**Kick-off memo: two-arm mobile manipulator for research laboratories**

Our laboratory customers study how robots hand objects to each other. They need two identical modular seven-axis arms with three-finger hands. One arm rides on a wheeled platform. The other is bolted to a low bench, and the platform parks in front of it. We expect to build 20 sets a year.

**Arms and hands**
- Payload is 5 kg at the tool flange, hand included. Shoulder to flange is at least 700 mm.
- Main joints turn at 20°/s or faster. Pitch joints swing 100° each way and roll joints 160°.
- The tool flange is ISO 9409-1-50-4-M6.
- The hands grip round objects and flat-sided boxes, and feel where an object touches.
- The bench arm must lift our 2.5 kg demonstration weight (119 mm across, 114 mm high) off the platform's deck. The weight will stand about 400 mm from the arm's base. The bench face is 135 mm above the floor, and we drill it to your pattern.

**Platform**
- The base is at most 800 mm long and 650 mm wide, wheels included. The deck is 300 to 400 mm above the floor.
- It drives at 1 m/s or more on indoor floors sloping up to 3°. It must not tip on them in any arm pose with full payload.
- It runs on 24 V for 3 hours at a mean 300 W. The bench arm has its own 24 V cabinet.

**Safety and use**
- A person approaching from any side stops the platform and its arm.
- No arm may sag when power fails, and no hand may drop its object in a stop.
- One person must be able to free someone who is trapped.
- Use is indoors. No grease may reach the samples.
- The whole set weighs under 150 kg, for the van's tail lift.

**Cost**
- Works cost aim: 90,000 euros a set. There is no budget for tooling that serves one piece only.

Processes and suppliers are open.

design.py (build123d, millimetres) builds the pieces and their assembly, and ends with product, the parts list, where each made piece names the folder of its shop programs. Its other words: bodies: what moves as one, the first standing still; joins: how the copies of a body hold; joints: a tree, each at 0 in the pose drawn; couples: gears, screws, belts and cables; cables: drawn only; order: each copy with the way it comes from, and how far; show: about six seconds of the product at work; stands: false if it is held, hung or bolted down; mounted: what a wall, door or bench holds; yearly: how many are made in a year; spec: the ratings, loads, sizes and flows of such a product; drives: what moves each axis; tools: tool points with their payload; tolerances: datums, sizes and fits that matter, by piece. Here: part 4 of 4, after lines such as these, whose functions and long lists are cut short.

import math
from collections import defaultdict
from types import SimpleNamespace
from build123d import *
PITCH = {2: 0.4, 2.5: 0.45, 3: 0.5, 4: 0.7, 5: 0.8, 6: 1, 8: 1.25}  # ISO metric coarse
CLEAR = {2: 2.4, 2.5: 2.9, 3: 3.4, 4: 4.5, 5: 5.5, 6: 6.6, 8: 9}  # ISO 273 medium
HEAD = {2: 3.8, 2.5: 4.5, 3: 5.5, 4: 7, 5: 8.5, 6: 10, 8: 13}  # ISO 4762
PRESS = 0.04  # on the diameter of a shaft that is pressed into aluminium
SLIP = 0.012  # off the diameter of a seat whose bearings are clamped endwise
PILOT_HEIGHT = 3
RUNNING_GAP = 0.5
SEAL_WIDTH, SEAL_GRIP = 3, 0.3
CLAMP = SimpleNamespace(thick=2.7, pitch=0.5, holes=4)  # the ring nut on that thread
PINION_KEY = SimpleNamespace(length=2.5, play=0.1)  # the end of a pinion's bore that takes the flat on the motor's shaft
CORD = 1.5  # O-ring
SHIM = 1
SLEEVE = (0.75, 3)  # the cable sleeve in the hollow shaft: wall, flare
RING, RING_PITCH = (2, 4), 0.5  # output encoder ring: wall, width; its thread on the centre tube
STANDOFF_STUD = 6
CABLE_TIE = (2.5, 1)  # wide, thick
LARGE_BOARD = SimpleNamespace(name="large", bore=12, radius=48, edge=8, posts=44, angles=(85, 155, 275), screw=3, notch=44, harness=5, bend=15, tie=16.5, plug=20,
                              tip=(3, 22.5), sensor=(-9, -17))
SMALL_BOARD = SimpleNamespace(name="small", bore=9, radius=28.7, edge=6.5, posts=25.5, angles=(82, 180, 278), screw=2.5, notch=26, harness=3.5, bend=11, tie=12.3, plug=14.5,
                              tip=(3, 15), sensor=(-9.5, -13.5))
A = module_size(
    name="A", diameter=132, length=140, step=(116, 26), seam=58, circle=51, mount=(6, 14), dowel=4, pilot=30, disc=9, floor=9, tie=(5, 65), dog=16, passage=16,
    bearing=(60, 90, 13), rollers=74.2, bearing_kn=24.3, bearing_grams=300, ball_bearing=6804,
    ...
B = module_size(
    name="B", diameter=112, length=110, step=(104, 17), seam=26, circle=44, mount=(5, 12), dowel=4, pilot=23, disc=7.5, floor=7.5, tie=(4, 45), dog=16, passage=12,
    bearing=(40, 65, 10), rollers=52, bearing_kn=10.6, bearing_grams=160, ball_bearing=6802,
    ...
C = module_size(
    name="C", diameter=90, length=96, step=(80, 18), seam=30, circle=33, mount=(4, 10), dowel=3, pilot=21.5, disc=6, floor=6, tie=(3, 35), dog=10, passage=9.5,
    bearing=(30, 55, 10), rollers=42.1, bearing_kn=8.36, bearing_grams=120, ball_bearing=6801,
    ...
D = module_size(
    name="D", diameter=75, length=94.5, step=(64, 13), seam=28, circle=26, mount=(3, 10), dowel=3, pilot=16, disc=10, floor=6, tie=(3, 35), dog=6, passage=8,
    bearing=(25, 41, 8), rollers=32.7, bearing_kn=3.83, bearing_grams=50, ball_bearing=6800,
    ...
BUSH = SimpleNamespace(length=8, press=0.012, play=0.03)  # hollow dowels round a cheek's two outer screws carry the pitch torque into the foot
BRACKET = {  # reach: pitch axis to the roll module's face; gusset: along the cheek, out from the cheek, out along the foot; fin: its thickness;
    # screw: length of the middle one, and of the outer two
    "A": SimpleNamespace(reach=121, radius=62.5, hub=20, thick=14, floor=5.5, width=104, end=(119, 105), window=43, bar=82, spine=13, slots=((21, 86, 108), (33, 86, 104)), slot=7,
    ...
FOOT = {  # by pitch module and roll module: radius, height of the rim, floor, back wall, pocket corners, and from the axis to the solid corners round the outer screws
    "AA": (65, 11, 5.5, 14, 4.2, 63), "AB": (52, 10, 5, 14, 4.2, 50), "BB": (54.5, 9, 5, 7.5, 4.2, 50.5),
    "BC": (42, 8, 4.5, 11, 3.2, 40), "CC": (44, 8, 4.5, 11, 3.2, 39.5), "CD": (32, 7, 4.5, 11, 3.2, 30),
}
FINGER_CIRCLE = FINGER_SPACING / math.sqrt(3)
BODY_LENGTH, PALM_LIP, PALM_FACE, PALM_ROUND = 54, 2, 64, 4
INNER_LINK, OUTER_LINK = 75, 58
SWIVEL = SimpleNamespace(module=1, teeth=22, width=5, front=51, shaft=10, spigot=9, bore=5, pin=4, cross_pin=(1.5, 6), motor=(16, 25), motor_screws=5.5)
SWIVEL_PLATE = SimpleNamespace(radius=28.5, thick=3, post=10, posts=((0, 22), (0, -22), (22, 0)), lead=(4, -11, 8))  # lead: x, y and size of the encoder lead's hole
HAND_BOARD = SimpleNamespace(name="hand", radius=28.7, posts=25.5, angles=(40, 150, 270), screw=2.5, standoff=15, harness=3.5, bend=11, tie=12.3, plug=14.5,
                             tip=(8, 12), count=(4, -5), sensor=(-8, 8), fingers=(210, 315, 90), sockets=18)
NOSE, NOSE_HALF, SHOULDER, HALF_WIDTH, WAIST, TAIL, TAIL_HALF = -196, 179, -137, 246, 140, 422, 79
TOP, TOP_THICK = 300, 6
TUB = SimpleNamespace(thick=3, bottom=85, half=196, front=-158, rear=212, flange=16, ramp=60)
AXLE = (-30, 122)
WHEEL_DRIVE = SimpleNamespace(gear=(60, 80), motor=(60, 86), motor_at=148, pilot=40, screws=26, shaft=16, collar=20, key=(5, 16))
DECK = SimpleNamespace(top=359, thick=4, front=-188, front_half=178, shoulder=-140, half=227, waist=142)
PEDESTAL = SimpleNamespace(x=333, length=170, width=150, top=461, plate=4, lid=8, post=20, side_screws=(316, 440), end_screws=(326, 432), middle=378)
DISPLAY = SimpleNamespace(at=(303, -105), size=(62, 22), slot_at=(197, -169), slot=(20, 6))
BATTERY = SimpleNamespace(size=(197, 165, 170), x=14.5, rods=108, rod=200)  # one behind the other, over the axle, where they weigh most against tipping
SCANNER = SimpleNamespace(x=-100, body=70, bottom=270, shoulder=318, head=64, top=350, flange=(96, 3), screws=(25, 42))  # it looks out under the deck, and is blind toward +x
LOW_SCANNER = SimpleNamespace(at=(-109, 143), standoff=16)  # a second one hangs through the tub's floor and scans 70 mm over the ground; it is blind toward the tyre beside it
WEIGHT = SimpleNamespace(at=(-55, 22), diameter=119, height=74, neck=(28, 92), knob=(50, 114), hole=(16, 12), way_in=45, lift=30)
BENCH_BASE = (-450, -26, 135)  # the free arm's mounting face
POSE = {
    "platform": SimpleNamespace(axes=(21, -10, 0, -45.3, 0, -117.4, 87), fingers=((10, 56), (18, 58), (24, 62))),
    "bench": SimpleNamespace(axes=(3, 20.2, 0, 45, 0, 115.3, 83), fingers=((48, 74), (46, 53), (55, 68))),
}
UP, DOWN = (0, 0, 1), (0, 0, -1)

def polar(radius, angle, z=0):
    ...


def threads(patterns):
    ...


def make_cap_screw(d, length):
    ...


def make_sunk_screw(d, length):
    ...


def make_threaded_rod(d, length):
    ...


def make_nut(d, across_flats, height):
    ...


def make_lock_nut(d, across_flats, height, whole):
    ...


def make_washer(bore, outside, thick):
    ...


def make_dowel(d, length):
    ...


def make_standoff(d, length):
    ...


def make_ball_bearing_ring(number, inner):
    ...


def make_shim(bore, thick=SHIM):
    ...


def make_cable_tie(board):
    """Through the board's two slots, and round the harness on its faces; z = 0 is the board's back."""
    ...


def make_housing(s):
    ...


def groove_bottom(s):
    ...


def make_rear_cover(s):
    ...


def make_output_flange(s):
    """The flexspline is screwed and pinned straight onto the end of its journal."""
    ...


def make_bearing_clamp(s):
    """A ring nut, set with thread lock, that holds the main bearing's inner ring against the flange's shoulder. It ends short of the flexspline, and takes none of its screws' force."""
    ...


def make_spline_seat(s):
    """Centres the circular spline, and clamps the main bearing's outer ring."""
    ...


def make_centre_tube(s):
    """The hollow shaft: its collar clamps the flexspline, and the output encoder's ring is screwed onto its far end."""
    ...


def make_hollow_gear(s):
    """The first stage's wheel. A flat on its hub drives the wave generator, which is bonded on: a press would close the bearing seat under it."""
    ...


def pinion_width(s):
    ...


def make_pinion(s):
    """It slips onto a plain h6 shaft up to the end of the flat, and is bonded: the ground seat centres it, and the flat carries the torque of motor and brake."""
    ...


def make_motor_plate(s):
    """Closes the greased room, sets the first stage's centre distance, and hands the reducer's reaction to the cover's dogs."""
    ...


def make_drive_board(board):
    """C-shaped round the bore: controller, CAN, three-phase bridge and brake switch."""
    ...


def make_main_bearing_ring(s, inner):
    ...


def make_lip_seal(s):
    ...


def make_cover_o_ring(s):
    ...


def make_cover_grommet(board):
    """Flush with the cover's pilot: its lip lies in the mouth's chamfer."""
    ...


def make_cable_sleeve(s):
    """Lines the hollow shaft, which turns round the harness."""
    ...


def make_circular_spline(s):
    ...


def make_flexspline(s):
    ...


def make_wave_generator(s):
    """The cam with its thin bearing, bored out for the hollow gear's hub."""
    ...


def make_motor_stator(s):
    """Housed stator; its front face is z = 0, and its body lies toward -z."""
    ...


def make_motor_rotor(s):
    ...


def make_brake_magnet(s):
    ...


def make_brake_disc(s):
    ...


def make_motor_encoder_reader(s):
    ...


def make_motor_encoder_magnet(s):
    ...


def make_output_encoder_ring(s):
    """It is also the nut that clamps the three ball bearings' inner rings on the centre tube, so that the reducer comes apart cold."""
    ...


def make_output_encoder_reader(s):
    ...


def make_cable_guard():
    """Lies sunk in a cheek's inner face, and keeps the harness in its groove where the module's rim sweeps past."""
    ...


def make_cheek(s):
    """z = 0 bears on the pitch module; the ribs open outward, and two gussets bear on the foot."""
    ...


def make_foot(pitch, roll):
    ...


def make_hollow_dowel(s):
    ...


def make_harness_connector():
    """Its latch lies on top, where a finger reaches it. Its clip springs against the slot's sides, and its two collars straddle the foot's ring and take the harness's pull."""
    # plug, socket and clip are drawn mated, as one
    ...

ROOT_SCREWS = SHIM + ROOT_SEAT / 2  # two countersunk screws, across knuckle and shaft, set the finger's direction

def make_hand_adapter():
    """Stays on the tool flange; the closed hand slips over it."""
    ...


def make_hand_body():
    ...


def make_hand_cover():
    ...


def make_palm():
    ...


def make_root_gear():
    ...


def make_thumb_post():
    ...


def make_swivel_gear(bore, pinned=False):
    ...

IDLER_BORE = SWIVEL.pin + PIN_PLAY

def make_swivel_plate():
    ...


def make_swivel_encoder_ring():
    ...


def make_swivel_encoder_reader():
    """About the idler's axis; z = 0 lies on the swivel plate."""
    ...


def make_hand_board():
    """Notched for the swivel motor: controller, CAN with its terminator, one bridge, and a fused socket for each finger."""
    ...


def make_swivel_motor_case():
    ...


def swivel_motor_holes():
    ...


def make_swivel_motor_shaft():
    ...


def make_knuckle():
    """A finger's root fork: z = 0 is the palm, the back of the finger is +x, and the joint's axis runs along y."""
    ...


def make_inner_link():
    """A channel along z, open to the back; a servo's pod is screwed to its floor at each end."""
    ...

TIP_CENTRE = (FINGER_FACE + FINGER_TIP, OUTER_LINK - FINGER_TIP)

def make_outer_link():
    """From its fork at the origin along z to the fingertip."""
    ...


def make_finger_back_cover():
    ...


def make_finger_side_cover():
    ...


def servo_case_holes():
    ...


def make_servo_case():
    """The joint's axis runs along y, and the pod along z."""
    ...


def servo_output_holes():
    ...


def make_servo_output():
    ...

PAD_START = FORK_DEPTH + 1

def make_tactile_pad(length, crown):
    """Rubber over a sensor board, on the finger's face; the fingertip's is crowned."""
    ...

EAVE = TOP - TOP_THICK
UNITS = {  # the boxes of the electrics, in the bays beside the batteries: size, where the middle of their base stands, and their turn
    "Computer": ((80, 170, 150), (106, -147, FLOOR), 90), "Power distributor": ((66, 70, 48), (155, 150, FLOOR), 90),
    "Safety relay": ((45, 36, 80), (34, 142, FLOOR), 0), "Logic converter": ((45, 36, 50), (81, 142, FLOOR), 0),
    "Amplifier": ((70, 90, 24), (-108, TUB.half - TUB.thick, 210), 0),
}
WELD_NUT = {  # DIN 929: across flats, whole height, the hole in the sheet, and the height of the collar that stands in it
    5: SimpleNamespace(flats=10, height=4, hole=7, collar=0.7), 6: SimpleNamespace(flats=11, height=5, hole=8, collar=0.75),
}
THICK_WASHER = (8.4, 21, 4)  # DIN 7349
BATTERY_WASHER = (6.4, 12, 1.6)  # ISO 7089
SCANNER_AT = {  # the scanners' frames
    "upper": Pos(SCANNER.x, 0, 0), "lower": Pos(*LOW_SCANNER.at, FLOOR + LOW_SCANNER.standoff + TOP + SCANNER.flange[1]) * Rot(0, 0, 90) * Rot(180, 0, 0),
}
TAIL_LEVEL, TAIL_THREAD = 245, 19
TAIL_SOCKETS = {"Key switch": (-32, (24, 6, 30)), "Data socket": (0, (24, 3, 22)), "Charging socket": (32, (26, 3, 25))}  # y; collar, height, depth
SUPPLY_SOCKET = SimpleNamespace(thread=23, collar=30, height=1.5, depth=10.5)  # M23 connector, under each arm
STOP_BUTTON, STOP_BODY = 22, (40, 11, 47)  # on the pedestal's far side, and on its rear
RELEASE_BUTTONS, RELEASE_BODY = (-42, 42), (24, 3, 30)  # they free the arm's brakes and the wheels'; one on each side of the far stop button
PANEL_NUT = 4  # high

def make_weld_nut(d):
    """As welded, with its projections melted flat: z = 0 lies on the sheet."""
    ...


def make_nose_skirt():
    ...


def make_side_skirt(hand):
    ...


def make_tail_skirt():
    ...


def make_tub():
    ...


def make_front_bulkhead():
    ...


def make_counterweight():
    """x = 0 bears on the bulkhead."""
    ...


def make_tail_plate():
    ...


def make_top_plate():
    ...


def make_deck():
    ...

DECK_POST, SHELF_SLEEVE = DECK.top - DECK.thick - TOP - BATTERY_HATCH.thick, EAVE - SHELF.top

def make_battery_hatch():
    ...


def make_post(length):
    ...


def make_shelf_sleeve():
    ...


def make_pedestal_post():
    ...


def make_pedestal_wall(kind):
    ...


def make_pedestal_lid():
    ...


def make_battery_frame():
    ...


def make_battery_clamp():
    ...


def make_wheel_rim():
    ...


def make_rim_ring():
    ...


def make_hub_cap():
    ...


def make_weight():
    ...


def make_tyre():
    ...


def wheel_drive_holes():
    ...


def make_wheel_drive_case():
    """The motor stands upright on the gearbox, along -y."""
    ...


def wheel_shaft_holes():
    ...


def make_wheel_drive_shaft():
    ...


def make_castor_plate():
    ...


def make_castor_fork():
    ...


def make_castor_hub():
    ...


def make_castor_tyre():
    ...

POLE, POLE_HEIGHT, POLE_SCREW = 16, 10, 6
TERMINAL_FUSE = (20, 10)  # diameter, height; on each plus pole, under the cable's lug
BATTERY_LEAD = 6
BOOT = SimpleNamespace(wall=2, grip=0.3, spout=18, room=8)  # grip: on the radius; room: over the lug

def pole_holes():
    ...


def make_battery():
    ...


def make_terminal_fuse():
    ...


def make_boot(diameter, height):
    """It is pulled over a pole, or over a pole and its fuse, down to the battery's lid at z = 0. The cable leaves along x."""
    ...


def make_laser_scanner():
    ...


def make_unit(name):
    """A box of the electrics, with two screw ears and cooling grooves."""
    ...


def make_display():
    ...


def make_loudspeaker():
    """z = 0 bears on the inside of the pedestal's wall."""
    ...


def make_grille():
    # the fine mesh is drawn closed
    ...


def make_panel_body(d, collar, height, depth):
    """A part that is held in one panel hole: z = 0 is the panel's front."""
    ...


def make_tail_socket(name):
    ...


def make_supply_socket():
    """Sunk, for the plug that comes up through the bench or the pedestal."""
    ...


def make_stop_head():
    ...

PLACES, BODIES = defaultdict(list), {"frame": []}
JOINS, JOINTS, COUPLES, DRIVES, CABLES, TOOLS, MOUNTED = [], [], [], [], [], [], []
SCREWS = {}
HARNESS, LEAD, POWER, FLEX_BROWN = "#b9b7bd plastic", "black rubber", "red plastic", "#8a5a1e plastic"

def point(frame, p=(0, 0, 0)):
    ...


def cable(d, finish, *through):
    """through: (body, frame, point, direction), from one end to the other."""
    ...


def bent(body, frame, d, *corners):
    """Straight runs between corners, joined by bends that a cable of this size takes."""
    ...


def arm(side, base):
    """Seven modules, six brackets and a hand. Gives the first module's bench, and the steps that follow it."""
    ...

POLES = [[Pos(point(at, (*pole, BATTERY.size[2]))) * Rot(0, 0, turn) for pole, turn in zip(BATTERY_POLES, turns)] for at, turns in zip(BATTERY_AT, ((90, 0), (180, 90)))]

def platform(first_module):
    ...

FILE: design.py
def platform_cables():
    """They run along the side bays, and cross only behind the batteries or ahead of them."""
    def run(d, finish, *corners):
        cable(d, finish, *bent("frame", Location(), d, *corners))

    def riser(name, dx, dy, z):
        """From a point on a unit's top, up to z."""
        size, (x, y, base), _ = UNITS[name]
        return (x + dx, y + dy, base + size[2]), (x + dx, y + dy, z)

    def drop(name, dx, dy, z):
        return riser(name, dx, dy, z)[::-1]

    def across(x, z):
        """Over the tail plate, from the right bay to the left."""
        return (x, 100, z), (x, -100, z)

    box, relay, converter, computer = "Power distributor", "Safety relay", "Logic converter", "Computer"
    def lug(battery, plus, out=HEAD[POLE_SCREW] / 2):
        return point(POLES[battery][plus], (out, 0, POLE_HEIGHT + TERMINAL_FUSE[1] * plus + BATTERY_LEAD / 2))

    run(BATTERY_LEAD, POWER, lug(0, 1), lug(0, 1, BOOT.spout + 5), lug(1, 0, BOOT.spout + 5), lug(1, 0))
    for finish, (x, y, z), dy in ((POWER, lug(1, 1), -24), (LEAD, lug(0, 0), -14)):
        run(BATTERY_LEAD, finish, (x, y, z), (x, UNITS[box][1][1] + dy, z), *drop(box, -25, dy, z))

    (amp_wide, amp_high, amp_deep), (amp_x, wall, amp_z), _ = UNITS["Amplifier"]
    amp_rear, amp_top, amp_y, feed = amp_x + amp_wide / 2, amp_z + amp_high / 2, wall - amp_deep / 2, amp_z + 37
    run(5, HARNESS, *riser(box, -25, 26, feed), (60, amp_y + 3, feed), (amp_rear, amp_y + 3, feed))
    run(5, HARNESS, *riser(box, 27, -24, 212), *across(232, 212), (200, -160, feed + 3), (150, -amp_y - 3, feed), (amp_rear, -amp_y - 3, feed))
    for side in (1, -1):
        for d, z in ((5, amp_z + 12), (4, amp_z - 12)):  # the motor's phases; its brake and encoder
            run(d, LEAD, (amp_x + 15, side * (wall - amp_deep), z), (amp_x + 15, side * WHEEL_DRIVE.motor_at, z), (AXLE[0] - WHEEL_DRIVE.motor[0] / 2, side * WHEEL_DRIVE.motor_at, z))
    high = amp_top + 20
    run(3, HARNESS, *riser(computer, -75, -20, high), (amp_x + 15, -amp_y, high), (amp_x + 15, -amp_y, amp_top))
    left = [(amp_x - 15, -amp_y, amp_top), (amp_x - 15, -amp_y, high), (TUB.front + 4, -150, high)]
    run(3, HARNESS, *left, *((x, -y, z) for x, y, z in reversed(left)))

    run(4, HARNESS, *riser(relay, 12, 12, 190), *drop(box, -12, 14, 190))
    run(4, HARNESS, *riser(converter, 10, 10, 160), *drop(box, -25, 2, 160))
    run(3, POWER, *riser(converter, 0, -10, 180), (105, 110, 222), (195, 110, 222), *across(222, 222), (205, -125, 255), *drop(computer, 75, 22, 255))
    run(3, HARNESS, *riser(box, 14, -24, 230), *across(216, 230), (205, -115, 262), *drop(computer, 65, 32, 262))
    for name, unit, dx, dy, d in (("Key switch", box, 27, -8, 2.5), ("Charging socket", box, 0, -24, 5), ("Data socket", computer, 75, 5, 4)):
        y, (_, _, depth) = TAIL_SOCKETS[name]
        side = math.copysign(1, UNITS[unit][1][1])
        level = TAIL_LEVEL + (25 if unit is computer else y / 5)
        run(d, LEAD, (TAIL - depth, -y, TAIL_LEVEL), (350, -y, TAIL_LEVEL), (290, -y, level), (240 - y / 8, -y, level), (222, side * 115, level), *drop(unit, dx, dy, level))
    run(A.harness, HARNESS, *riser(box, 27, 10, 262), (242, 100, 262), (242, 12, 262), (PEDESTAL.x, 0, 262), (PEDESTAL.x, 0, PEDESTAL.top + SUPPLY_SOCKET.depth - 2 * PILOT_HEIGHT))

    eave, middle = EAVE - 12, PEDESTAL.middle
    side_button, rear_button = (PEDESTAL.x, PEDESTAL.width / 2 - STOP_BODY[2], middle), (PEDESTAL.x + PEDESTAL.length / 2 - STOP_BODY[2], 0, middle)
    run(3, LEAD, rear_button, (rear_button[0] - 20, 0, middle), (rear_button[0] - 20, 14, middle + 24), (PEDESTAL.x, 14, middle + 24), (PEDESTAL.x, 14, middle + 4), (*side_button[:2], middle + 4))
    run(3, LEAD, (*side_button[:2], middle - 4), (PEDESTAL.x, 15, middle - 4), (PEDESTAL.x - 10, 15, eave), (235, 35, eave), (215, 142, eave), *drop(relay, 10, 0, eave))
    run(4, LEAD, (SCANNER.x, SCANNER.body / 2, eave), (SCANNER.x, 142, eave), *drop(relay, -12, 0, eave))
    low, over_motor = point(SCANNER_AT["lower"], (-18, 0, SCANNER.bottom)), AXLE[1] + 130
    run(4, LEAD, low, (*low[:2], over_motor), *drop(relay, -12, -12, over_motor))
    first, second = ((PEDESTAL.x + aside, PEDESTAL.width / 2 - RELEASE_BODY[2]) for aside in RELEASE_BUTTONS)
    behind, above = first[1] - 12, middle + 36
    run(2.5, LEAD, (*second, middle + 4), (second[0], behind, middle + 4), (second[0], behind, above), (first[0], behind, above), (first[0], behind, middle + 4), (*first, middle + 4))
    run(3, LEAD, (*first, middle - 4), (first[0], behind, middle - 4), (PEDESTAL.x - 20, 4, TOP + 20), (PEDESTAL.x - 20, 4, eave - 10), (232, 24, eave - 10), (222, 174, eave - 10), *drop(box, 14, 24, eave - 10))
    run(4, LEAD, (SCANNER.x, -SCANNER.body / 2, eave), (SCANNER.x, -140, eave), *drop(computer, -55, 7, eave))
    run(2.5, HARNESS, *riser(computer, 60, -15, eave - 14), (*DISPLAY.at, eave - 14), (*DISPLAY.at, EAVE - 10))
    speaker = (PEDESTAL.x, PEDESTAL.plate + 35 - PEDESTAL.width / 2, middle)
    run(2.5, LEAD, *riser(computer, 50, 15, eave), (225, -115, eave), (235, -30, eave), (PEDESTAL.x - 10, -16, eave), (speaker[0], -16, middle), speaker)


def lay_out():
    """Sets every copy, and gives the order of assembly."""
    first, rest = arm("platform", Pos(PEDESTAL.x, 0, PEDESTAL.top))
    steps = platform(first)
    platform_cables()
    bench_first, bench_rest = arm("bench", Pos(BENCH_BASE))
    steps.take(bench_first, Location(), DOWN, 40)
    steps.steps += bench_rest.steps + rest.steps
    steps.fit("Weight", Pos(*WEIGHT.at, DECK.top), "weight", polar(1, WEIGHT.way_in), 300)
    # The weight stands free on the deck and goes where the hand takes it
    JOINTS.append({"name": "weight", "type": "slide", "on": "frame", "moves": "weight", "at": [*WEIGHT.at, DECK.top], "axis": list(UP), "range": [0, WEIGHT.lift], "loose": True})
    return steps.steps


def copies(name, piece):
    return [at * piece for at in PLACES[name]]


ORDER = lay_out()


if __name__ == "__main__":
    assembly = Compound(children=[
        *copies("Housing A", make_housing(A)),  # Housing A
        *copies("Rear cover A", make_rear_cover(A)),  # Rear cover A
        *copies("Output flange A", make_output_flange(A)),  # Output flange A
        *copies("Bearing clamp A", make_bearing_clamp(A)),  # Bearing clamp A
        *copies("Spline seat A", make_spline_seat(A)),  # Spline seat A
        *copies("Motor plate A", make_motor_plate(A)),  # Motor plate A
        *copies("Centre tube A", make_centre_tube(A)),  # Centre tube A
        *copies("Hollow gear A", make_hollow_gear(A)),  # Hollow gear A
        *copies("Pinion A", make_pinion(A)),  # Pinion A
        *copies("Main bearing A inner ring", make_main_bearing_ring(A, inner=True)),  # Main bearing A inner ring
        *copies("Main bearing A outer ring", make_main_bearing_ring(A, inner=False)),  # Main bearing A outer ring
        *copies("Circular spline A", make_circular_spline(A)),  # Circular spline A
        *copies("Flexspline A", make_flexspline(A)),  # Flexspline A
        *copies("Wave generator A", make_wave_generator(A)),  # Wave generator A
        *copies("Motor A stator", make_motor_stator(A)),  # Motor A stator
        *copies("Motor A rotor", make_motor_rotor(A)),  # Motor A rotor
        *copies("Brake A magnet", make_brake_magnet(A)),  # Brake A magnet
        *copies("Brake A disc", make_brake_disc(A)),  # Brake A disc
        *copies("Motor encoder A reader", make_motor_encoder_reader(A)),  # Motor encoder A reader
        *copies("Motor encoder A magnet", make_motor_encoder_magnet(A)),  # Motor encoder A magnet
        *copies("Output encoder A reader", make_output_encoder_reader(A)),  # Output encoder A reader
        *copies("Output encoder A ring", make_output_encoder_ring(A)),  # Output encoder A ring
        *copies("Lip seal A", make_lip_seal(A)),  # Lip seal A
        *copies("Cable sleeve A", make_cable_sleeve(A)),  # Cable sleeve A
        *copies("Cover grommet large", make_cover_grommet(LARGE_BOARD)),  # Cover grommet large
        *copies("Cover O-ring A", make_cover_o_ring(A)),  # Cover O-ring A
        *copies("Ball bearing 6804 inner ring", make_ball_bearing_ring(6804, inner=True)),  # Ball bearing 6804 inner ring
        *copies("Ball bearing 6804 outer ring", make_ball_bearing_ring(6804, inner=False)),  # Ball bearing 6804 outer ring
        *copies("Shim ring 20", make_shim(20)),  # Shim ring 20
        *copies("Bearing spacer 20", make_shim(20, A.spacer)),  # Bearing spacer 20
        *copies("Housing B", make_housing(B)),  # Housing B
        *copies("Rear cover B", make_rear_cover(B)),  # Rear cover B
        *copies("Output flange B", make_output_flange(B)),  # Output flange B
        *copies("Bearing clamp B", make_bearing_clamp(B)),  # Bearing clamp B
        *copies("Spline seat B", make_spline_seat(B)),  # Spline seat B
        *copies("Motor plate B", make_motor_plate(B)),  # Motor plate B
        *copies("Centre tube B", make_centre_tube(B)),  # Centre tube B
        *copies("Hollow gear B", make_hollow_gear(B)),  # Hollow gear B
        *copies("Pinion B", make_pinion(B)),  # Pinion B
        *copies("Main bearing B inner ring", make_main_bearing_ring(B, inner=True)),  # Main bearing B inner ring
        *copies("Main bearing B outer ring", make_main_bearing_ring(B, inner=False)),  # Main bearing B outer ring
        *copies("Circular spline B", make_circular_spline(B)),  # Circular spline B
        *copies("Flexspline B", make_flexspline(B)),  # Flexspline B
        *copies("Wave generator B", make_wave_generator(B)),  # Wave generator B
        *copies("Motor B stator", make_motor_stator(B)),  # Motor B stator
        *copies("Motor B rotor", make_motor_rotor(B)),  # Motor B rotor
        *copies("Brake B magnet", make_brake_magnet(B)),  # Brake B magnet
        *copies("Brake B disc", make_brake_disc(B)),  # Brake B disc
        *copies("Motor encoder B reader", make_motor_encoder_reader(B)),  # Motor encoder B reader
        *copies("Motor encoder B magnet", make_motor_encoder_magnet(B)),  # Motor encoder B magnet
        *copies("Output encoder B reader", make_output_encoder_reader(B)),  # Output encoder B reader
        *copies("Output encoder B ring", make_output_encoder_ring(B)),  # Output encoder B ring
        *copies("Lip seal B", make_lip_seal(B)),  # Lip seal B
        *copies("Cable sleeve B", make_cable_sleeve(B)),  # Cable sleeve B
        *copies("Cover O-ring B", make_cover_o_ring(B)),  # Cover O-ring B
        *copies("Ball bearing 6802 inner ring", make_ball_bearing_ring(6802, inner=True)),  # Ball bearing 6802 inner ring
        *copies("Ball bearing 6802 outer ring", make_ball_bearing_ring(6802, inner=False)),  # Ball bearing 6802 outer ring
        *copies("Shim ring 15", make_shim(15)),  # Shim ring 15
        *copies("Bearing spacer 15", make_shim(15, B.spacer)),  # Bearing spacer 15
        *copies("Housing C", make_housing(C)),  # Housing C
        *copies("Rear cover C", make_rear_cover(C)),  # Rear cover C
        *copies("Output flange C", make_output_flange(C)),  # Output flange C
        *copies("Bearing clamp C", make_bearing_clamp(C)),  # Bearing clamp C
        *copies("Spline seat C", make_spline_seat(C)),  # Spline seat C
        *copies("Motor plate C", make_motor_plate(C)),  # Motor plate C
        *copies("Centre tube C", make_centre_tube(C)),  # Centre tube C
        *copies("Hollow gear C", make_hollow_gear(C)),  # Hollow gear C
        *copies("Pinion C", make_pinion(C)),  # Pinion C
        *copies("Main bearing C inner ring", make_main_bearing_ring(C, inner=True)),  # Main bearing C inner ring
        *copies("Main bearing C outer ring", make_main_bearing_ring(C, inner=False)),  # Main bearing C outer ring
        *copies("Circular spline C", make_circular_spline(C)),  # Circular spline C
        *copies("Flexspline C", make_flexspline(C)),  # Flexspline C
        *copies("Wave generator C", make_wave_generator(C)),  # Wave generator C
        *copies("Motor C stator", make_motor_stator(C)),  # Motor C stator
        *copies("Motor C rotor", make_motor_rotor(C)),  # Motor C rotor
        *copies("Brake C magnet", make_brake_magnet(C)),  # Brake C magnet
        *copies("Brake C disc", make_brake_disc(C)),  # Brake C disc
        *copies("Motor encoder C reader", make_motor_encoder_reader(C)),  # Motor encoder C reader
        *copies("Motor encoder C magnet", make_motor_encoder_magnet(C)),  # Motor encoder C magnet
        *copies("Output encoder C reader", make_output_encoder_reader(C)),  # Output encoder C reader
        *copies("Output encoder C ring", make_output_encoder_ring(C)),  # Output encoder C ring
        *copies("Lip seal C", make_lip_seal(C)),  # Lip seal C
        *copies("Cable sleeve C", make_cable_sleeve(C)),  # Cable sleeve C
        *copies("Cover grommet small", make_cover_grommet(SMALL_BOARD)),  # Cover grommet small
        *copies("Cover O-ring C", make_cover_o_ring(C)),  # Cover O-ring C
        *copies("Ball bearing 6801 inner ring", make_ball_bearing_ring(6801, inner=True)),  # Ball bearing 6801 inner ring
        *copies("Ball bearing 6801 outer ring", make_ball_bearing_ring(6801, inner=False)),  # Ball bearing 6801 outer ring
        *copies("Shim ring 12", make_shim(12)),  # Shim ring 12
        *copies("Bearing spacer 12", make_shim(12, C.spacer)),  # Bearing spacer 12
        *copies("Housing D", make_housing(D)),  # Housing D
        *copies("Rear cover D", make_rear_cover(D)),  # Rear cover D
        *copies("Output flange D", make_output_flange(D)),  # Output flange D
        *copies("Bearing clamp D", make_bearing_clamp(D)),  # Bearing clamp D
        *copies("Spline seat D", make_spline_seat(D)),  # Spline seat D
        *copies("Motor plate D", make_motor_plate(D)),  # Motor plate D
        *copies("Centre tube D", make_centre_tube(D)),  # Centre tube D
        *copies("Hollow gear D", make_hollow_gear(D)),  # Hollow gear D
        *copies("Pinion D", make_pinion(D)),  # Pinion D
        *copies("Main bearing D inner ring", make_main_bearing_ring(D, inner=True)),  # Main bearing D inner ring
        *copies("Main bearing D outer ring", make_main_bearing_ring(D, inner=False)),  # Main bearing D outer ring
        *copies("Circular spline D", make_circular_spline(D)),  # Circular spline D
        *copies("Flexspline D", make_flexspline(D)),  # Flexspline D
        *copies("Wave generator D", make_wave_generator(D)),  # Wave generator D
        *copies("Motor D stator", make_motor_stator(D)),  # Motor D stator
        *copies("Motor D rotor", make_motor_rotor(D)),  # Motor D rotor
        *copies("Brake D magnet", make_brake_magnet(D)),  # Brake D magnet
        *copies("Brake D disc", make_brake_disc(D)),  # Brake D disc
        *copies("Motor encoder D reader", make_motor_encoder_reader(D)),  # Motor encoder D reader
        *copies("Motor encoder D magnet", make_motor_encoder_magnet(D)),  # Motor encoder D magnet
        *copies("Output encoder D reader", make_output_encoder_reader(D)),  # Output encoder D reader
        *copies("Output encoder D ring", make_output_encoder_ring(D)),  # Output encoder D ring
        *copies("Lip seal D", make_lip_seal(D)),  # Lip seal D
        *copies("Cable sleeve D", make_cable_sleeve(D)),  # Cable sleeve D
        *copies("Cover O-ring D", make_cover_o_ring(D)),  # Cover O-ring D
        *copies("Ball bearing 6800 inner ring", make_ball_bearing_ring(6800, inner=True)),  # Ball bearing 6800 inner ring
        *copies("Ball bearing 6800 outer ring", make_ball_bearing_ring(6800, inner=False)),  # Ball bearing 6800 outer ring
        *copies("Shim ring 10", make_shim(10)),  # Shim ring 10
        *copies("Bearing spacer 10", make_shim(10, D.spacer)),  # Bearing spacer 10
        *copies("Drive board large", make_drive_board(LARGE_BOARD)),  # Drive board large
        *copies("Drive board small", make_drive_board(SMALL_BOARD)),  # Drive board small
        *copies("Hand board", make_hand_board()),  # Hand board
        *copies("Cable tie large", make_cable_tie(LARGE_BOARD)),  # Cable tie large
        *copies("Cable tie small", make_cable_tie(SMALL_BOARD)),  # Cable tie small
        *copies("Cable tie hand", make_cable_tie(HAND_BOARD)),  # Cable tie hand
        *copies("Cheek A", make_cheek(A)),  # Cheek A
        *copies("Cheek B", make_cheek(B)),  # Cheek B
        *copies("Cheek C", make_cheek(C)),  # Cheek C
        *copies("Cable guard", make_cable_guard()),  # Cable guard
        *copies("Foot AA", make_foot(A, A)),  # Foot AA
        *copies("Foot AB", make_foot(A, B)),  # Foot AB
        *copies("Foot BB", make_foot(B, B)),  # Foot BB
        *copies("Foot BC", make_foot(B, C)),  # Foot BC
        *copies("Foot CC", make_foot(C, C)),  # Foot CC
        *copies("Foot CD", make_foot(C, D)),  # Foot CD
        *copies("Hollow dowel A", make_hollow_dowel(A)),  # Hollow dowel A
        *copies("Hollow dowel B", make_hollow_dowel(B)),  # Hollow dowel B
        *copies("Hollow dowel C", make_hollow_dowel(C)),  # Hollow dowel C
        *copies("Hand adapter", make_hand_adapter()),  # Hand adapter
        *copies("Hand body", make_hand_body()),  # Hand body
        *copies("Palm", make_palm()),  # Palm
        *copies("Finger knuckle", make_knuckle()),  # Finger knuckle
        *copies("Finger outer link", make_outer_link()),  # Finger outer link
        *copies("Finger inner link", make_inner_link()),  # Finger inner link
        *copies("Swivel plate", make_swivel_plate()),  # Swivel plate
        *copies("Hand cover", make_hand_cover()),  # Hand cover
        *copies("Finger back cover", make_finger_back_cover()),  # Finger back cover
        *copies("Finger side cover", make_finger_side_cover()),  # Finger side cover
        *copies("Finger root gear", make_root_gear()),  # Finger root gear
        *copies("Thumb post", make_thumb_post()),  # Thumb post
        *copies("Swivel pinion", make_swivel_gear(SWIVEL.pin, pinned=True)),  # Swivel pinion
        *copies("Swivel idler", make_swivel_gear(IDLER_BORE)),  # Swivel idler
        *copies("Nose skirt", make_nose_skirt()),  # Nose skirt
        *copies("Side skirt left", make_side_skirt(-1)),  # Side skirt left
        *copies("Side skirt right", make_side_skirt(1)),  # Side skirt right
        *copies("Tail skirt", make_tail_skirt()),  # Tail skirt
        *copies("Tub", make_tub()),  # Tub
        *copies("Tail plate", make_tail_plate()),  # Tail plate
        *copies("Front bulkhead", make_front_bulkhead()),  # Front bulkhead
        *copies("Counterweight", make_counterweight()),  # Counterweight
        *copies("Battery frame", make_battery_frame()),  # Battery frame
        *copies("Battery clamp", make_battery_clamp()),  # Battery clamp
        *copies("Top plate", make_top_plate()),  # Top plate
        *copies("Deck", make_deck()),  # Deck
        *copies("Pedestal end wall", make_pedestal_wall("end")),  # Pedestal end wall
        *copies("Pedestal rear wall", make_pedestal_wall("rear")),  # Pedestal rear wall
        *copies("Pedestal speaker wall", make_pedestal_wall("speaker")),  # Pedestal speaker wall
        *copies("Pedestal stop wall", make_pedestal_wall("stop")),  # Pedestal stop wall
        *copies("Pedestal lid", make_pedestal_lid()),  # Pedestal lid
        *copies("Battery hatch", make_battery_hatch()),  # Battery hatch
        *copies("Deck post", make_post(DECK_POST)),  # Deck post
        *copies("Shelf sleeve", make_shelf_sleeve()),  # Shelf sleeve
        *copies("Pedestal post", make_pedestal_post()),  # Pedestal post
        *copies("Wheel rim", make_wheel_rim()),  # Wheel rim
        *copies("Rim ring", make_rim_ring()),  # Rim ring
        *copies("Hub cap", make_hub_cap()),  # Hub cap
        *copies("Weight", make_weight()),  # Weight
        *copies("Battery rod", make_threaded_rod(6, BATTERY.rod)),  # Battery rod
        *copies("Battery nut", make_lock_nut(6, 10, 5.2, 7)),  # Battery nut
        *copies("Battery washer", make_washer(*BATTERY_WASHER)),  # Battery washer
        *copies("Terminal fuse", make_terminal_fuse()),  # Terminal fuse
        *copies("Pole boot", make_boot(POLE, POLE_HEIGHT)),  # Pole boot
        *copies("Fuse boot", make_boot(TERMINAL_FUSE[0], POLE_HEIGHT + TERMINAL_FUSE[1])),  # Fuse boot
        *copies("Weld nut M5", make_weld_nut(5)),  # Weld nut M5
        *copies("Weld nut M6", make_weld_nut(6)),  # Weld nut M6
        *copies("Thick washer", make_washer(*THICK_WASHER)),  # Thick washer
        *copies("Harness connector", make_harness_connector()),  # Harness connector
        *copies("Knuckle servo case", make_servo_case()),  # Knuckle servo case
        *copies("Knuckle servo output", make_servo_output()),  # Knuckle servo output
        *copies("Swivel motor case", make_swivel_motor_case()),  # Swivel motor case
        *copies("Swivel motor shaft", make_swivel_motor_shaft()),  # Swivel motor shaft
        *copies("Swivel encoder ring", make_swivel_encoder_ring()),  # Swivel encoder ring
        *copies("Swivel encoder reader", make_swivel_encoder_reader()),  # Swivel encoder reader
        *copies("Tactile pad inner", make_tactile_pad(INNER_LINK - 2 * PAD_START, 0.3)),  # Tactile pad inner
        *copies("Tactile pad outer", make_tactile_pad(TIP_CENTRE[1] - PAD_START, 2)),  # Tactile pad outer
        *copies("Wheel drive case", make_wheel_drive_case()),  # Wheel drive case
        *copies("Wheel drive shaft", make_wheel_drive_shaft()),  # Wheel drive shaft
        *copies("Tyre", make_tyre()),  # Tyre
        *copies("Castor plate", make_castor_plate()),  # Castor plate
        *copies("Castor fork", make_castor_fork()),  # Castor fork
        *copies("Castor hub", make_castor_hub()),  # Castor hub
        *copies("Castor tyre", make_castor_tyre()),  # Castor tyre
        *copies("Battery", make_battery()),  # Battery
        *copies("Computer", make_unit("Computer")),  # Computer
        *copies("Amplifier", make_unit("Amplifier")),  # Amplifier
        *copies("Power distributor", make_unit("Power distributor")),  # Power distributor
        *copies("Safety relay", make_unit("Safety relay")),  # Safety relay
        *copies("Logic converter", make_unit("Logic converter")),  # Logic converter
        *copies("Laser scanner", make_laser_scanner()),  # Laser scanner
        *copies("Display", make_display()),  # Display
        *copies("Loudspeaker", make_loudspeaker()),  # Loudspeaker
        *copies("Speaker grille", make_grille()),  # Speaker grille
        *copies("Key switch", make_tail_socket("Key switch")),  # Key switch
        *copies("Data socket", make_tail_socket("Data socket")),  # Data socket
        *copies("Charging socket", make_tail_socket("Charging socket")),  # Charging socket
        *copies("Supply socket", make_supply_socket()),  # Supply socket
        *copies("Stop button", make_panel_body(STOP_BUTTON, *STOP_BODY)),  # Stop button
        *copies("Stop button head", make_stop_head()),  # Stop button head
        *copies("Brake release button", make_panel_body(TAIL_THREAD, *RELEASE_BODY)),  # Brake release button
        *copies("Panel nut M19", make_nut(19, 25, PANEL_NUT)),  # Panel nut M19
        *copies("Panel nut M22", make_nut(22, 28, PANEL_NUT)),  # Panel nut M22
        *copies("Panel nut M23", make_nut(23, 29, PANEL_NUT)),  # Panel nut M23
        *copies("Standoff M2.5x10", make_standoff(2.5, 10)),  # Standoff M2.5x10
        *copies("Standoff M2.5x15", make_standoff(2.5, 15)),  # Standoff M2.5x15
        *copies("Standoff M3x15", make_standoff(3, 15)),  # Standoff M3x15
        *copies("Standoff M3x30", make_standoff(3, 30)),  # Standoff M3x30
        *copies("Standoff M4x16", make_standoff(4, 16)),  # Standoff M4x16
        *copies("Cap screw M2x6, thread lock", make_cap_screw(2, 6)),  # Cap screw M2x6, thread lock
        *copies("Cap screw M2.5x6, thread lock", make_cap_screw(2.5, 6)),  # Cap screw M2.5x6, thread lock
        *copies("Cap screw M2.5x8, thread lock", make_cap_screw(2.5, 8)),  # Cap screw M2.5x8, thread lock
        *copies("Cap screw M2.5x25, thread lock", make_cap_screw(2.5, 25)),  # Cap screw M2.5x25, thread lock
        *copies("Cap screw M2.5x30, thread lock", make_cap_screw(2.5, 30)),  # Cap screw M2.5x30, thread lock
        *copies("Cap screw M3x6, thread lock", make_cap_screw(3, 6)),  # Cap screw M3x6, thread lock
        *copies("Cap screw M3x10, thread lock", make_cap_screw(3, 10)),  # Cap screw M3x10, thread lock
        *copies("Cap screw M3x12, thread lock", make_cap_screw(3, 12)),  # Cap screw M3x12, thread lock
        *copies("Cap screw M3x16, thread lock", make_cap_screw(3, 16)),  # Cap screw M3x16, thread lock
        *copies("Cap screw M3x35, thread lock", make_cap_screw(3, 35)),  # Cap screw M3x35, thread lock
        *copies("Cap screw M3x40, thread lock", make_cap_screw(3, 40)),  # Cap screw M3x40, thread lock
        *copies("Cap screw M3x45, thread lock", make_cap_screw(3, 45)),  # Cap screw M3x45, thread lock
        *copies("Cap screw M3x50, thread lock", make_cap_screw(3, 50)),  # Cap screw M3x50, thread lock
        *copies("Cap screw M3x55, thread lock", make_cap_screw(3, 55)),  # Cap screw M3x55, thread lock
        *copies("Cap screw M4x6, thread lock", make_cap_screw(4, 6)),  # Cap screw M4x6, thread lock
        *copies("Cap screw M4x8, thread lock", make_cap_screw(4, 8)),  # Cap screw M4x8, thread lock
        *copies("Cap screw M4x10, thread lock", make_cap_screw(4, 10)),  # Cap screw M4x10, thread lock
        *copies("Cap screw M4x16, thread lock", make_cap_screw(4, 16)),  # Cap screw M4x16, thread lock
        *copies("Cap screw M4x20, thread lock", make_cap_screw(4, 20)),  # Cap screw M4x20, thread lock
        *copies("Cap screw M4x45, thread lock", make_cap_screw(4, 45)),  # Cap screw M4x45, thread lock
        *copies("Cap screw M4x55, thread lock", make_cap_screw(4, 55)),  # Cap screw M4x55, thread lock
        *copies("Cap screw M5x12, thread lock", make_cap_screw(5, 12)),  # Cap screw M5x12, thread lock
        *copies("Cap screw M5x16, thread lock", make_cap_screw(5, 16)),  # Cap screw M5x16, thread lock
        *copies("Cap screw M5x20, thread lock", make_cap_screw(5, 20)),  # Cap screw M5x20, thread lock
        *copies("Cap screw M5x65, thread lock", make_cap_screw(5, 65)),  # Cap screw M5x65, thread lock
        *copies("Cap screw M6x10, thread lock", make_cap_screw(6, 10)),  # Cap screw M6x10, thread lock
        *copies("Cap screw M6x12, thread lock", make_cap_screw(6, 12)),  # Cap screw M6x12, thread lock
        *copies("Cap screw M6x14, thread lock", make_cap_screw(6, 14)),  # Cap screw M6x14, thread lock
        *copies("Cap screw M6x16, thread lock", make_cap_screw(6, 16)),  # Cap screw M6x16, thread lock
        *copies("Cap screw M6x20, thread lock", make_cap_screw(6, 20)),  # Cap screw M6x20, thread lock
        *copies("Cap screw M6x25, thread lock", make_cap_screw(6, 25)),  # Cap screw M6x25, thread lock
        *copies("Cap screw M8x20, thread lock", make_cap_screw(8, 20)),  # Cap screw M8x20, thread lock
        *copies("Cap screw M8x25, thread lock", make_cap_screw(8, 25)),  # Cap screw M8x25, thread lock
        *copies("Cap screw M8x120, thread lock", make_cap_screw(8, 120)),  # Cap screw M8x120, thread lock
        *copies("Countersunk screw M2x5, thread lock", make_sunk_screw(2, 5)),  # Countersunk screw M2x5, thread lock
        *copies("Countersunk screw M2x6, thread lock", make_sunk_screw(2, 6)),  # Countersunk screw M2x6, thread lock
        *copies("Countersunk screw M2x8, thread lock", make_sunk_screw(2, 8)),  # Countersunk screw M2x8, thread lock
        *copies("Countersunk screw M2x10, thread lock", make_sunk_screw(2, 10)),  # Countersunk screw M2x10, thread lock
        *copies("Countersunk screw M3x10, thread lock", make_sunk_screw(3, 10)),  # Countersunk screw M3x10, thread lock
        *copies("Countersunk screw M4x10, thread lock", make_sunk_screw(4, 10)),  # Countersunk screw M4x10, thread lock
        *copies("Countersunk screw M5x16, thread lock", make_sunk_screw(5, 16)),  # Countersunk screw M5x16, thread lock
        *copies("Countersunk screw M6x20, thread lock", make_sunk_screw(6, 20)),  # Countersunk screw M6x20, thread lock
        *copies("Dowel 1.5x6", make_dowel(1.5, 6)),  # Dowel 1.5x6
        *copies("Dowel 3x6", make_dowel(3, 6)),  # Dowel 3x6
        *copies("Dowel 3x10", make_dowel(3, 10)),  # Dowel 3x10
        *copies("Dowel 4x8", make_dowel(4, 8)),  # Dowel 4x8
        *copies("Dowel 4x16", make_dowel(4, 16)),  # Dowel 4x16
        *copies("Dowel 5x20", make_dowel(5, 20)),  # Dowel 5x20
        *copies("Dowel 6x10", make_dowel(6, 10)),  # Dowel 6x10
    ])

# ------------------------------------------------------------------ the product
ALUMINIUM, SHEET_ALUMINIUM = "aluminium 6061-T6", "aluminium 5052-H32"
SHEET_STEEL, MILD_STEEL, SHAFT_STEEL, GEAR_STEEL = "steel DC01", "mild steel S235", "steel C45", "case-hardening steel 16MnCr5"
ACETAL, PHENOLIC = "acetal (POM)", "phenolic laminate"
OLIVE, PALE, GREY, DYED_BLUE = (f"{colour} anodised aluminium" for colour in ("#85826f", "#cfcbd4", "#a8a6ac", "#064a7a"))
BRIGHT, BLUE, WHITE = "aluminium", "#064a7a paint", "#e2e0e6 paint"


def made(name, material, finish, **more):
    return {name: {"folder": name.lower().replace(" ", "_"), "material": material, "finish": finish, **more}}


def bought(unit, *parts, **more):
    """The parts of one bought unit, each as (name, finish, grams)."""
    return {name: {"bought": unit, "finish": finish, "grams": round(grams, 1), **more} for name, finish, grams in parts}


def male(d, top, bottom, pitch=None):
    return {"male": True, "d": d, "pitch": pitch or PITCH[d], "from": [0, 0, top], "to": [0, 0, bottom]}


def module_pieces(s):
    n, (bore, outside, width) = s.name, s.bearing
    encoder = f"absolute magnetic ring encoder 5 V, 17 bit, its ring on a nut M{s.tube} x {RING_PITCH} with thread lock"
    return {
        **made(f"Housing {n}", ALUMINIUM, OLIVE), **made(f"Rear cover {n}", ALUMINIUM, OLIVE),
        **made(f"Output flange {n}", ALUMINIUM, OLIVE, threads=[male(bore, s.bearing_back, s.cup_bottom, CLAMP.pitch)]),
        **made(f"Bearing clamp {n}", SHAFT_STEEL, "blackened steel", threads=[female(bore, CLAMP.pitch, s.bearing_back, s.bearing_back - CLAMP.thick)]),
        **made(f"Spline seat {n}", ALUMINIUM, BRIGHT), **made(f"Motor plate {n}", ALUMINIUM, BRIGHT),
        **made(f"Centre tube {n}", SHAFT_STEEL, "blackened steel"), **made(f"Hollow gear {n}", GEAR_STEEL, "steel"), **made(f"Pinion {n}", GEAR_STEEL, "steel"),
        **bought(f"crossed roller bearing {bore} x {outside} x {width}, {s.bearing_kn} kN",
                 (f"Main bearing {n} inner ring", "steel", 0.45 * s.bearing_grams), (f"Main bearing {n} outer ring", "steel", 0.55 * s.bearing_grams)),
        **bought(f"strain wave gear cup set, size {s.frame}, {s.reduction}:1, {s.reducer_torque} N m{', with pin holes' if s.pin else ''}", (f"Circular spline {n}", "blackened steel", 0.5 * s.reducer_grams),
                 (f"Flexspline {n}", "steel", 0.2 * s.reducer_grams), (f"Wave generator {n}", "steel", 0.3 * s.reducer_grams)),
        **bought(f"brushless high-pole servo motor {s.motor[0]} x {s.motor[1]}, 24 V, {s.motor_torque} N m, {s.motor_rpm} rpm, Hall sensors, shaft {s.motor_shaft} h6 with a flat at each end",
                 (f"Motor {n} stator", "black paint", 0.68 * s.motor_grams), (f"Motor {n} rotor", "steel", 0.32 * s.motor_grams)),
        **bought(f"power-off magnetic brake 24 V, {s.brake_torque} N m", (f"Brake {n} magnet", "zinc steel", 0.85 * s.brake_grams), (f"Brake {n} disc", "steel", 0.15 * s.brake_grams)),
        **bought(f"incremental magnetic encoder 5 V, 1024 counts, {s.motor_shaft} mm shaft, in an aluminium cap",
                 (f"Motor encoder {n} reader", "black anodised aluminium", 3), (f"Motor encoder {n} magnet", "blackened steel", 0.1 * s.motor_shaft + 0.2)),
        **bought(encoder, (f"Output encoder {n} reader", "black plastic", 2)),
        **bought(encoder, (f"Output encoder {n} ring", "blackened steel", s.tube / 5), threads=[female(s.tube, RING_PITCH, s.plate_back + RUNNING_GAP, s.tube_end + 0.3)]),
        f"Lip seal {n}": {"bought": f"rotary lip seal {2 * s.seal} x {2 * s.seal_bore} x {SEAL_WIDTH}, NBR", "material": "rubber NBR", "finish": "black rubber"},
        f"Cable sleeve {n}": {"bought": f"polyamide tube {s.passage} x {SLEEVE[0]}, cut to length and flared", "material": "PA12", "finish": "black plastic"},
        f"Cover grommet {s.board.name}": {"bought": f"flush rubber grommet for a {2 * s.board.bore} mm hole", "material": "rubber EPDM", "finish": "black rubber"},
        f"Cover O-ring {n}": {"bought": f"ORING {2 * groove_bottom(s):g}x{CORD}", "material": "rubber NBR"},
        f"Ball bearing {s.ball_bearing} inner ring": {"bought": f"BEARING {s.ball_bearing}"}, f"Ball bearing {s.ball_bearing} outer ring": {"bought": f"BEARING {s.ball_bearing}"},
        f"Shim ring {s.tube}": {"bought": f"shim ring {s.tube} x {s.tube + 2.8} x {SHIM}", "material": "spring steel", "finish": "steel"},
        f"Bearing spacer {s.tube}": {"bought": f"ground spacer ring {s.tube} x {s.tube + 2.8} x {s.spacer:g}", "material": SHAFT_STEEL, "finish": "steel"},
    }


def standoff(d, length):
    tapped = {"male": False, "d": d, "pitch": PITCH[d], "from": [0, 0, length], "to": [0, 0, length - STANDOFF_STUD - 1]}
    return {f"Standoff M{d}x{length}": {"bought": f"male-female hexagon standoff M{d} x {length} + {STANDOFF_STUD}, brass", "material": "brass C360", "finish": "brass", "threads": [male(d, 0, -STANDOFF_STUD), tapped]}}


def female(d, pitch, top, bottom=0):
    return {"male": False, "d": d, "pitch": pitch, "from": [0, 0, bottom], "to": [0, 0, top]}


def panel_nut(d, pitch=1):
    return {f"Panel nut M{d}": {"bought": f"panel nut M{d} x {pitch}", "material": "brass C360", "finish": "nickel", "threads": [female(d, pitch, PANEL_NUT)]}}


def weld_nut(d):
    n = WELD_NUT[d]
    return {f"Weld nut M{d}": {"bought": f"hexagon weld nut DIN 929 M{d}", "material": MILD_STEEL, "finish": BLUE, "threads": [female(d, PITCH[d], n.height - n.collar, -n.collar)]}}


def close_fits():
    """What is held closer than usual: press and slip fits, and the depth of the main bearings' seats in the housings, which sets their clamping."""
    size = lambda at, fit: {"at": list(at), "size": fit}
    level = lambda at: {"at": list(at), "place": 0.03}
    spigot = size(((SWIVEL.spigot - SLIP) / 2, 0, PALM_FACE + ROOT_SCREWS), "h6")
    features = {
        "Finger root gear": [spigot, size(((SWIVEL.shaft - SLIP) / 2, 0, PALM_FACE - 6), "h6")], "Thumb post": [spigot, size(((SWIVEL.shaft + PRESS) / 2, 0, PALM_FACE - 6), "js6")],
        "Finger knuckle": [size((0, 0, ROOT_SCREWS), "H6")], "Palm": [size((FINGER_CIRCLE, 0, PALM_FACE - 6), "H6")],
    }
    for s in (A, B, C, D):
        features[f"Pinion {s.name}"] = [size((0, 0, (pinion_width(s) - PINION_KEY.length) / 2), "H7")]
        features[f"Housing {s.name}"] = [level((s.bearing[1] / 2 - 1, 0, s.bearing_front)), level((s.bearing[1] / 2 + 1, 0, s.housing_floor))]
        features[f"Centre tube {s.name}"] = [size(((s.tube - SLIP) / 2, 0, s.gear_front), "h6")]
    return {name: {"general": "ISO 2768-mK", "features": fits} for name, fits in features.items()}

def piece_list():
    servo = ("right-angle knuckle servo actuator, 2.1 N m: barrel 26 x 17 with strain wave gear 100:1, absolute encoder and a clock spring from output to case; "
             "pod 19 x 14 x 22 with a 13 mm brushless motor 24 V 12 W, crown stage 10:1 and CAN drive")
    wheel_drive = "wheel drive: brushless servo motor 24 V 200 W with bevel planetary gearbox 30:1, brake 0.45 N m and encoder"
    groups = [
        *(module_pieces(s) for s in (A, B, C, D)),
        *(made(f"Drive board {board.name}", "FR4", "green plastic") for board in (LARGE_BOARD, SMALL_BOARD)), made("Hand board", "FR4", "green plastic"),
        {f"Cable tie {board.name}": {"bought": f"cable tie {CABLE_TIE[0]} x 100, pulled tight and cut off", "material": "PA6", "finish": "white plastic"} for board in (LARGE_BOARD, SMALL_BOARD, HAND_BOARD)},
        {f"Hollow dowel {s.name}": {"bought": f"hardened dowel sleeve {BRACKET[s.name].bush} m6 x {CLEAR[s.mount[0]]} x {BUSH.length}", "material": "bearing steel 100Cr6", "finish": "steel"} for s in (A, B, C)},
        *(made(f"Cheek {size}", ALUMINIUM, PALE) for size in BRACKET), *(made(f"Foot {sizes}", ALUMINIUM, PALE) for sizes in FOOT), made("Cable guard", ACETAL, "white plastic"),
        *(made(name, ALUMINIUM, OLIVE) for name in ("Hand body", "Palm", "Finger knuckle", "Finger inner link", "Finger outer link")),
        *(made(name, ALUMINIUM, BRIGHT) for name in ("Swivel plate", "Hand adapter")), made("Finger back cover", SHEET_ALUMINIUM, "#e8e8ea anodised aluminium"),
        *(made(name, SHEET_ALUMINIUM, DYED_BLUE) for name in ("Hand cover", "Finger side cover")),
        *(made(name, SHAFT_STEEL, "blackened steel") for name in ("Finger root gear", "Thumb post", "Swivel pinion", "Swivel idler")),
        *(made(name, SHEET_STEEL, BLUE) for name in ("Nose skirt", "Side skirt left", "Side skirt right", "Tail skirt")),
        *(made(name, MILD_STEEL, BLUE) for name in ("Tub", "Tail plate", "Front bulkhead", "Battery frame")), made("Counterweight", MILD_STEEL, "zinc steel"),
        made("Battery clamp", PHENOLIC, "brown plastic"),
        *(made(name, ALUMINIUM, WHITE) for name in ("Top plate", "Deck", "Pedestal end wall", "Pedestal rear wall", "Pedestal speaker wall", "Pedestal stop wall", "Pedestal lid")),
        made("Battery hatch", SHEET_ALUMINIUM, WHITE),
        *(made(name, ALUMINIUM, BRIGHT) for name in ("Deck post", "Shelf sleeve", "Pedestal post")),
        *(made(name, ALUMINIUM, GREY) for name in ("Wheel rim", "Rim ring", "Hub cap")),
        bought("test weight 2.5 kg", ("Weight", "#3a373c paint", 2500), prop=True),
        {"Battery rod": {"bought": f"ROD M6x{BATTERY.rod}"}, "Battery nut": {"bought": "ISO7040 M6"}, "Battery washer": {"bought": "ISO7089 M6"}}, *map(weld_nut, WELD_NUT),
        {"Thick washer": {"bought": "washer DIN 7349 M8, 8.4 x 21 x 4", "material": MILD_STEEL, "finish": "zinc steel"}},
        bought("in-line connector, 2 poles of 20 A and 4 of 3 A, keyed, with latch, in a spring clip", ("Harness connector", "white plastic", 4)),
        bought(servo, ("Knuckle servo case", OLIVE, 44), threads=threads(servo_case_holes())), bought(servo, ("Knuckle servo output", "steel", 18), threads=threads(servo_output_holes())),
        bought("absolute magnetic ring encoder 5 V, 14 bit, 11 mm ring", ("Swivel encoder reader", "black plastic", 0.8), ("Swivel encoder ring", "blackened steel", 1)),
        bought("planetary gear motor 16 x 25, brushless 24 V with encoder, 0.5 N m", ("Swivel motor case", "steel", 32), threads=threads(swivel_motor_holes())),
        bought("planetary gear motor 16 x 25, brushless 24 V with encoder, 0.5 N m", ("Swivel motor shaft", "steel", 2)),
        bought("tactile sensor pad, 6 x 14 cells", ("Tactile pad inner", "#0a3f6b rubber", 5), material="silicone"),
        bought("tactile sensor pad, 6 x 13 cells, crowned", ("Tactile pad outer", "#0a3f6b rubber", 6), material="silicone"),
        bought(wheel_drive, ("Wheel drive case", "black paint", 3400), threads=threads(wheel_drive_holes())),
        bought(wheel_drive, ("Wheel drive shaft", "steel", 220), threads=threads(wheel_shaft_holes())),
        bought("foam-filled tyre 244 x 74 for a 4-inch rim", ("Tyre", "#2e2c30 rubber", 1500), material="rubber NR"),
        bought("swivel castor 152 x 40 with plate, 150 kg", ("Castor plate", "zinc steel", 420), ("Castor fork", "zinc steel", 620), ("Castor hub", GREY, 260), ("Castor tyre", "#2e2c30 rubber", 520)),
        bought("sealed lead battery 12 V 40 Ah, with carrying handle", ("Battery", "dark grey plastic", 13000), threads=threads(pole_holes())),
        bought("bolt-on terminal fuse 58 V DC 80 A, breaks 5 kA, with an insulating sleeve for its M6 screw", ("Terminal fuse", "black plastic", 12)),
        {f"{name} boot": {"bought": f"insulating terminal boot for {d} mm, with cable spout", "material": "rubber EPDM", "finish": f"{colour} rubber"}
         for name, d, colour in (("Pole", POLE, "black"), ("Fuse", TERMINAL_FUSE[0], "red"))},
        bought("fanless computer 24 V 45 W with CAN", ("Computer", "black paint", 2300)), bought("servo amplifier 24 V 20 A with CAN, brake output and brake release input", ("Amplifier", "dark grey paint", 220)),
        bought("power distributor 24 V 60 A with main and branch fuses, low-voltage cut-off, two contactors and a fused feed for releasing the brakes", ("Power distributor", "dark grey plastic", 450)),
        bought("two-channel safety relay 24 V", ("Safety relay", "yellow plastic", 200)), bought("DC converter 24 V to 24 V 5 A", ("Logic converter", "aluminium", 160)),
        bought("safety laser scanner 24 V 6 W, 270 degrees, two safety outputs and a data port", ("Laser scanner", "black plastic", 500)),
        bought("status display 24 V, 62 x 22 window", ("Display", "black plastic", 35)), bought("loudspeaker 120 mm, 8 ohm 10 W", ("Loudspeaker", "black paint", 380)),
        bought("speaker grille 137 mm, fine mesh, self-adhesive", ("Speaker grille", "#2c2a2e plastic", 30)),
        *(bought(unit, part, threads=[male(TAIL_THREAD, 0, -14, 1)]) for unit, part in (
            ("key switch 19 mm, 24 V 2 A", ("Key switch", "chrome", 40)), ("Ethernet panel socket 19 mm", ("Data socket", "nickel", 25)),
            ("charging socket 19 mm, 24 V 10 A", ("Charging socket", "black plastic", 25)),
            ("momentary push button 19 mm, 24 V 5 A, two contacts in series, with guard ring", ("Brake release button", "steel", 25)))),
        bought("power inlet socket M23, 24 V DC 20 A, with brake, logic and CAN poles", ("Supply socket", "nickel", 30), threads=[male(SUPPLY_SOCKET.thread, 0, -SUPPLY_SOCKET.depth, 1)]),
        bought("emergency stop button 22 mm, two channels", ("Stop button", "yellow plastic", 45), threads=[male(STOP_BUTTON, 0, -14, 1.5)]),
        bought("emergency stop button 22 mm, two channels", ("Stop button head", "red plastic", 15)),
        panel_nut(TAIL_THREAD), panel_nut(STOP_BUTTON, 1.5), panel_nut(SUPPLY_SOCKET.thread), standoff(2.5, SWIVEL_PLATE.post), standoff(4, LOW_SCANNER.standoff),
        *(standoff(s.board.screw, s.standoff) for s in (A, B, C)),
        {name: {"bought": standard, "finish": "zinc steel"} for name, standard in SCREWS.items()},  # high-tensile, zinc flake
        {name: {"bought": name.replace("Dowel", "ISO2338")} for name in PLACES if name.startswith("Dowel")},
    ]
    return {name: entry for group in groups for name, entry in group.items()}


def axes(side, *angles):
    return {f"{side} axis {k + 1}": angle for k, angle in enumerate(angles)}


def fingers(side, *angles):
    """Sets each finger's root and middle joint, as angles from straight."""
    return {f"{side} finger {k + 1} {joint}": round(value, 1) for k, (posed, (root, middle)) in enumerate(zip(POSE[side].fingers, angles))
            for joint, value in (("root", posed[0] - root), ("middle", middle - posed[1]))}


PINCH, GRASP, SPREAD = [(0, 0)] * 3, [(26.6, 26.6)] * 3, [(50, 35)] * 3
OVER_WEIGHT, AT_WEIGHT, LIFTED, AT_REST = (-1.9, -3.3, 12, 2.7, -5.2, 0.6, -13.1), (-3.5, 0.2, 12, -12.8, -4.2, 12.6, -13.1), (-2.7, -1.4, 12, -4.1, -4.7, 5.7, -13.1), (0,) * 7
SWINGS = (30, 5, 20, 10, -20, -10, -60), (50, 12, 35, 0, -35, -20, -100), (90, -10, 60, -30, -60, -50, -190)
SHOW = [
    {"move": {**axes("bench", *OVER_WEIGHT), **fingers("bench", *SPREAD), **axes("platform", *SWINGS[0]), **fingers("platform", *SPREAD)}, "seconds": 1},
    {"move": {**axes("bench", *AT_WEIGHT), **axes("platform", *SWINGS[1]), "platform swivel": -55}, "seconds": 0.8},
    {"move": {**fingers("bench", *GRASP), **fingers("platform", *PINCH)}, "seconds": 0.6},
    {"move": {**axes("bench", *LIFTED), "weight": WEIGHT.lift, **axes("platform", *SWINGS[2])}, "seconds": 1.4},
    {"move": {**axes("bench", *AT_WEIGHT), "weight": 0, **axes("platform", *SWINGS[1])}, "seconds": 1.2},
    {"move": {**fingers("bench", *SPREAD), **fingers("platform", *SPREAD), "platform swivel": 0}, "seconds": 0.5},
    {"move": {**axes("bench", *AT_REST), **fingers("bench", *POSE["bench"].fingers), **axes("platform", *AT_REST), **fingers("platform", *POSE["platform"].fingers)}, "seconds": 1.2},
]

product = {
    "name": "Dual-arm modular mobile manipulator robot",
    "yearly": 20,
    "pieces": piece_list(),
    # The platform rolls on its own, and the bench arm stands apart from it; one frame holds both
    "bodies": BODIES,
    # On round seats, glue is retaining compound. Dowels and main bearings are drawn at their nominal sizes
    "joins": JOINS,
    "joints": JOINTS,
    "couples": COUPLES,
    # No axis has a stop: the controller keeps the ranges, and keeps the links from meeting each other and the platform.
    "drives": DRIVES,
    # The batteries lie over the axle, the counterweight lies low before it and the castor trails little, so that the platform stands in every pose, however the castor is swung:
    # with the payload at full reach its centre of mass stays 40 mm inside the wheels (42 N m in hand, a slope of 7 degrees), and 60 mm with an empty hand.
    # It drives with the arm drawn in, and brakes with 14 N m a wheel at most.
    "tools": TOOLS,
    "tolerances": close_fits(),
    # Rails
    #   Battery, 24 V 40 Ah: two lead batteries in series, each with an 80 A fuse on its plus pole, then the distributor's 60 A fuse; the charging socket feeds it with 10 A.
    #   Drive rail, 24 V 60 A: behind the distributor's two contactors, which the key switch and the safety relay hold in.
    #   Brake rail, 24 V 3 A: straight from the battery through two contacts of the safety relay, and joined to the drive rail nowhere.
    #     Either stop button or either laser scanner opens both of the relay's channels: the drives lose their power, and all brakes close whatever the controllers do.
    #     The upper scanner watches the front and the sides. The lower one watches the rear, and the floor for someone who lies there; the wheels are taught as part of its contour.
    #   Release, 24 V 5 A: a fused feed ahead of the key switch and the low-voltage cut-off. While it is held, one button feeds the wheels' brakes, so that the platform can be pushed;
    #     the other feeds the arm's brake rail and logic core, never its drive rail, and each board then lets its brake go for as long as its axis moves slowly.
    #   Logic rail, 24 V 5 A: from the logic converter, for computer (45 W), scanners (6 W each), display, safety relay and the modules' controllers.
    #     It stays live in a stop, and then feeds the fingers with the 0.5 A that holds their grip.
    #   5 V 0.5 A: on each board, for controller, CAN, Hall sensors and encoders.
    # Loads
    #   Wheel motors, 10 A each, as the amplifiers cap them at 14 N m: one amplifier each, with a second cable for brake and encoder; CAN from the computer.
    #   Arm: one harness of ten cores (drive rail 3, ground 3, brake rail, logic rail, CAN 2) runs from board to board through the hollow shafts, and parts at a connector in each foot.
    #     Its cores are fine-stranded and lie loose, without a jacket, so that they twist freely; they are tied to each board, and pinned into their plugs on the module's bench.
    #     Where they pass a cheek, they slide under its acetal guard.
    #     To axis 4 the six power cores have 0.5 mm2, under the arm's 15 A fuse. From axis 5 on they have 0.2 mm2, under the 8 A fuse at each small board's inlet.
    #     Lifting the payload at full reach and full speed takes about 13 A in all. The peaks are for one axis at a time: the computer keeps the sum under the fuse.
    #     Sizes A and B, 8.4 A and 6 A at peak, by leads of 0.75 and 0.5 mm2: the large drive board's six transistors. Sizes C and D, 1.6 A and 0.8 A: the small board's bridge.
    #     Each board has a plug for its motor, its Hall sensors, its brake (0.3 A in A and B, 0.15 A in C and D), its motor encoder and its output encoder.
    #   Hand: its board ends the CAN bus, drives the swivel motor (0.6 A), and reads its Hall sensors, its encoder and the absolute encoder on the idler.
    #     Each finger has a socket and a 1.5 A resettable fuse; its flat cable takes 24 V and CAN to two knuckle servos (0.65 A each at peak) and two pads.
    #   Loudspeaker, display, the scanners' data and the data socket: the computer's ports.
    #   Bench arm: the three rails and CAN come from a cabinet with its own fuses, relay, stop button and release button, through the supply socket under its base.
    # Each cable is drawn as one strand, whatever its cores, and without its plug on a board or unit
    "cables": CABLES,
    "order": ORDER,
    # Only the bench arm is bolted down, by twelve M6 screws from under a bench that is left out; the platform stands on its wheels
    "stands": False,
    "mounted": MOUNTED,
    "show": SHOW,
    "spec": {"grams": 128000, "volts": 24, "watts": 300, "run_hours": 3},
}
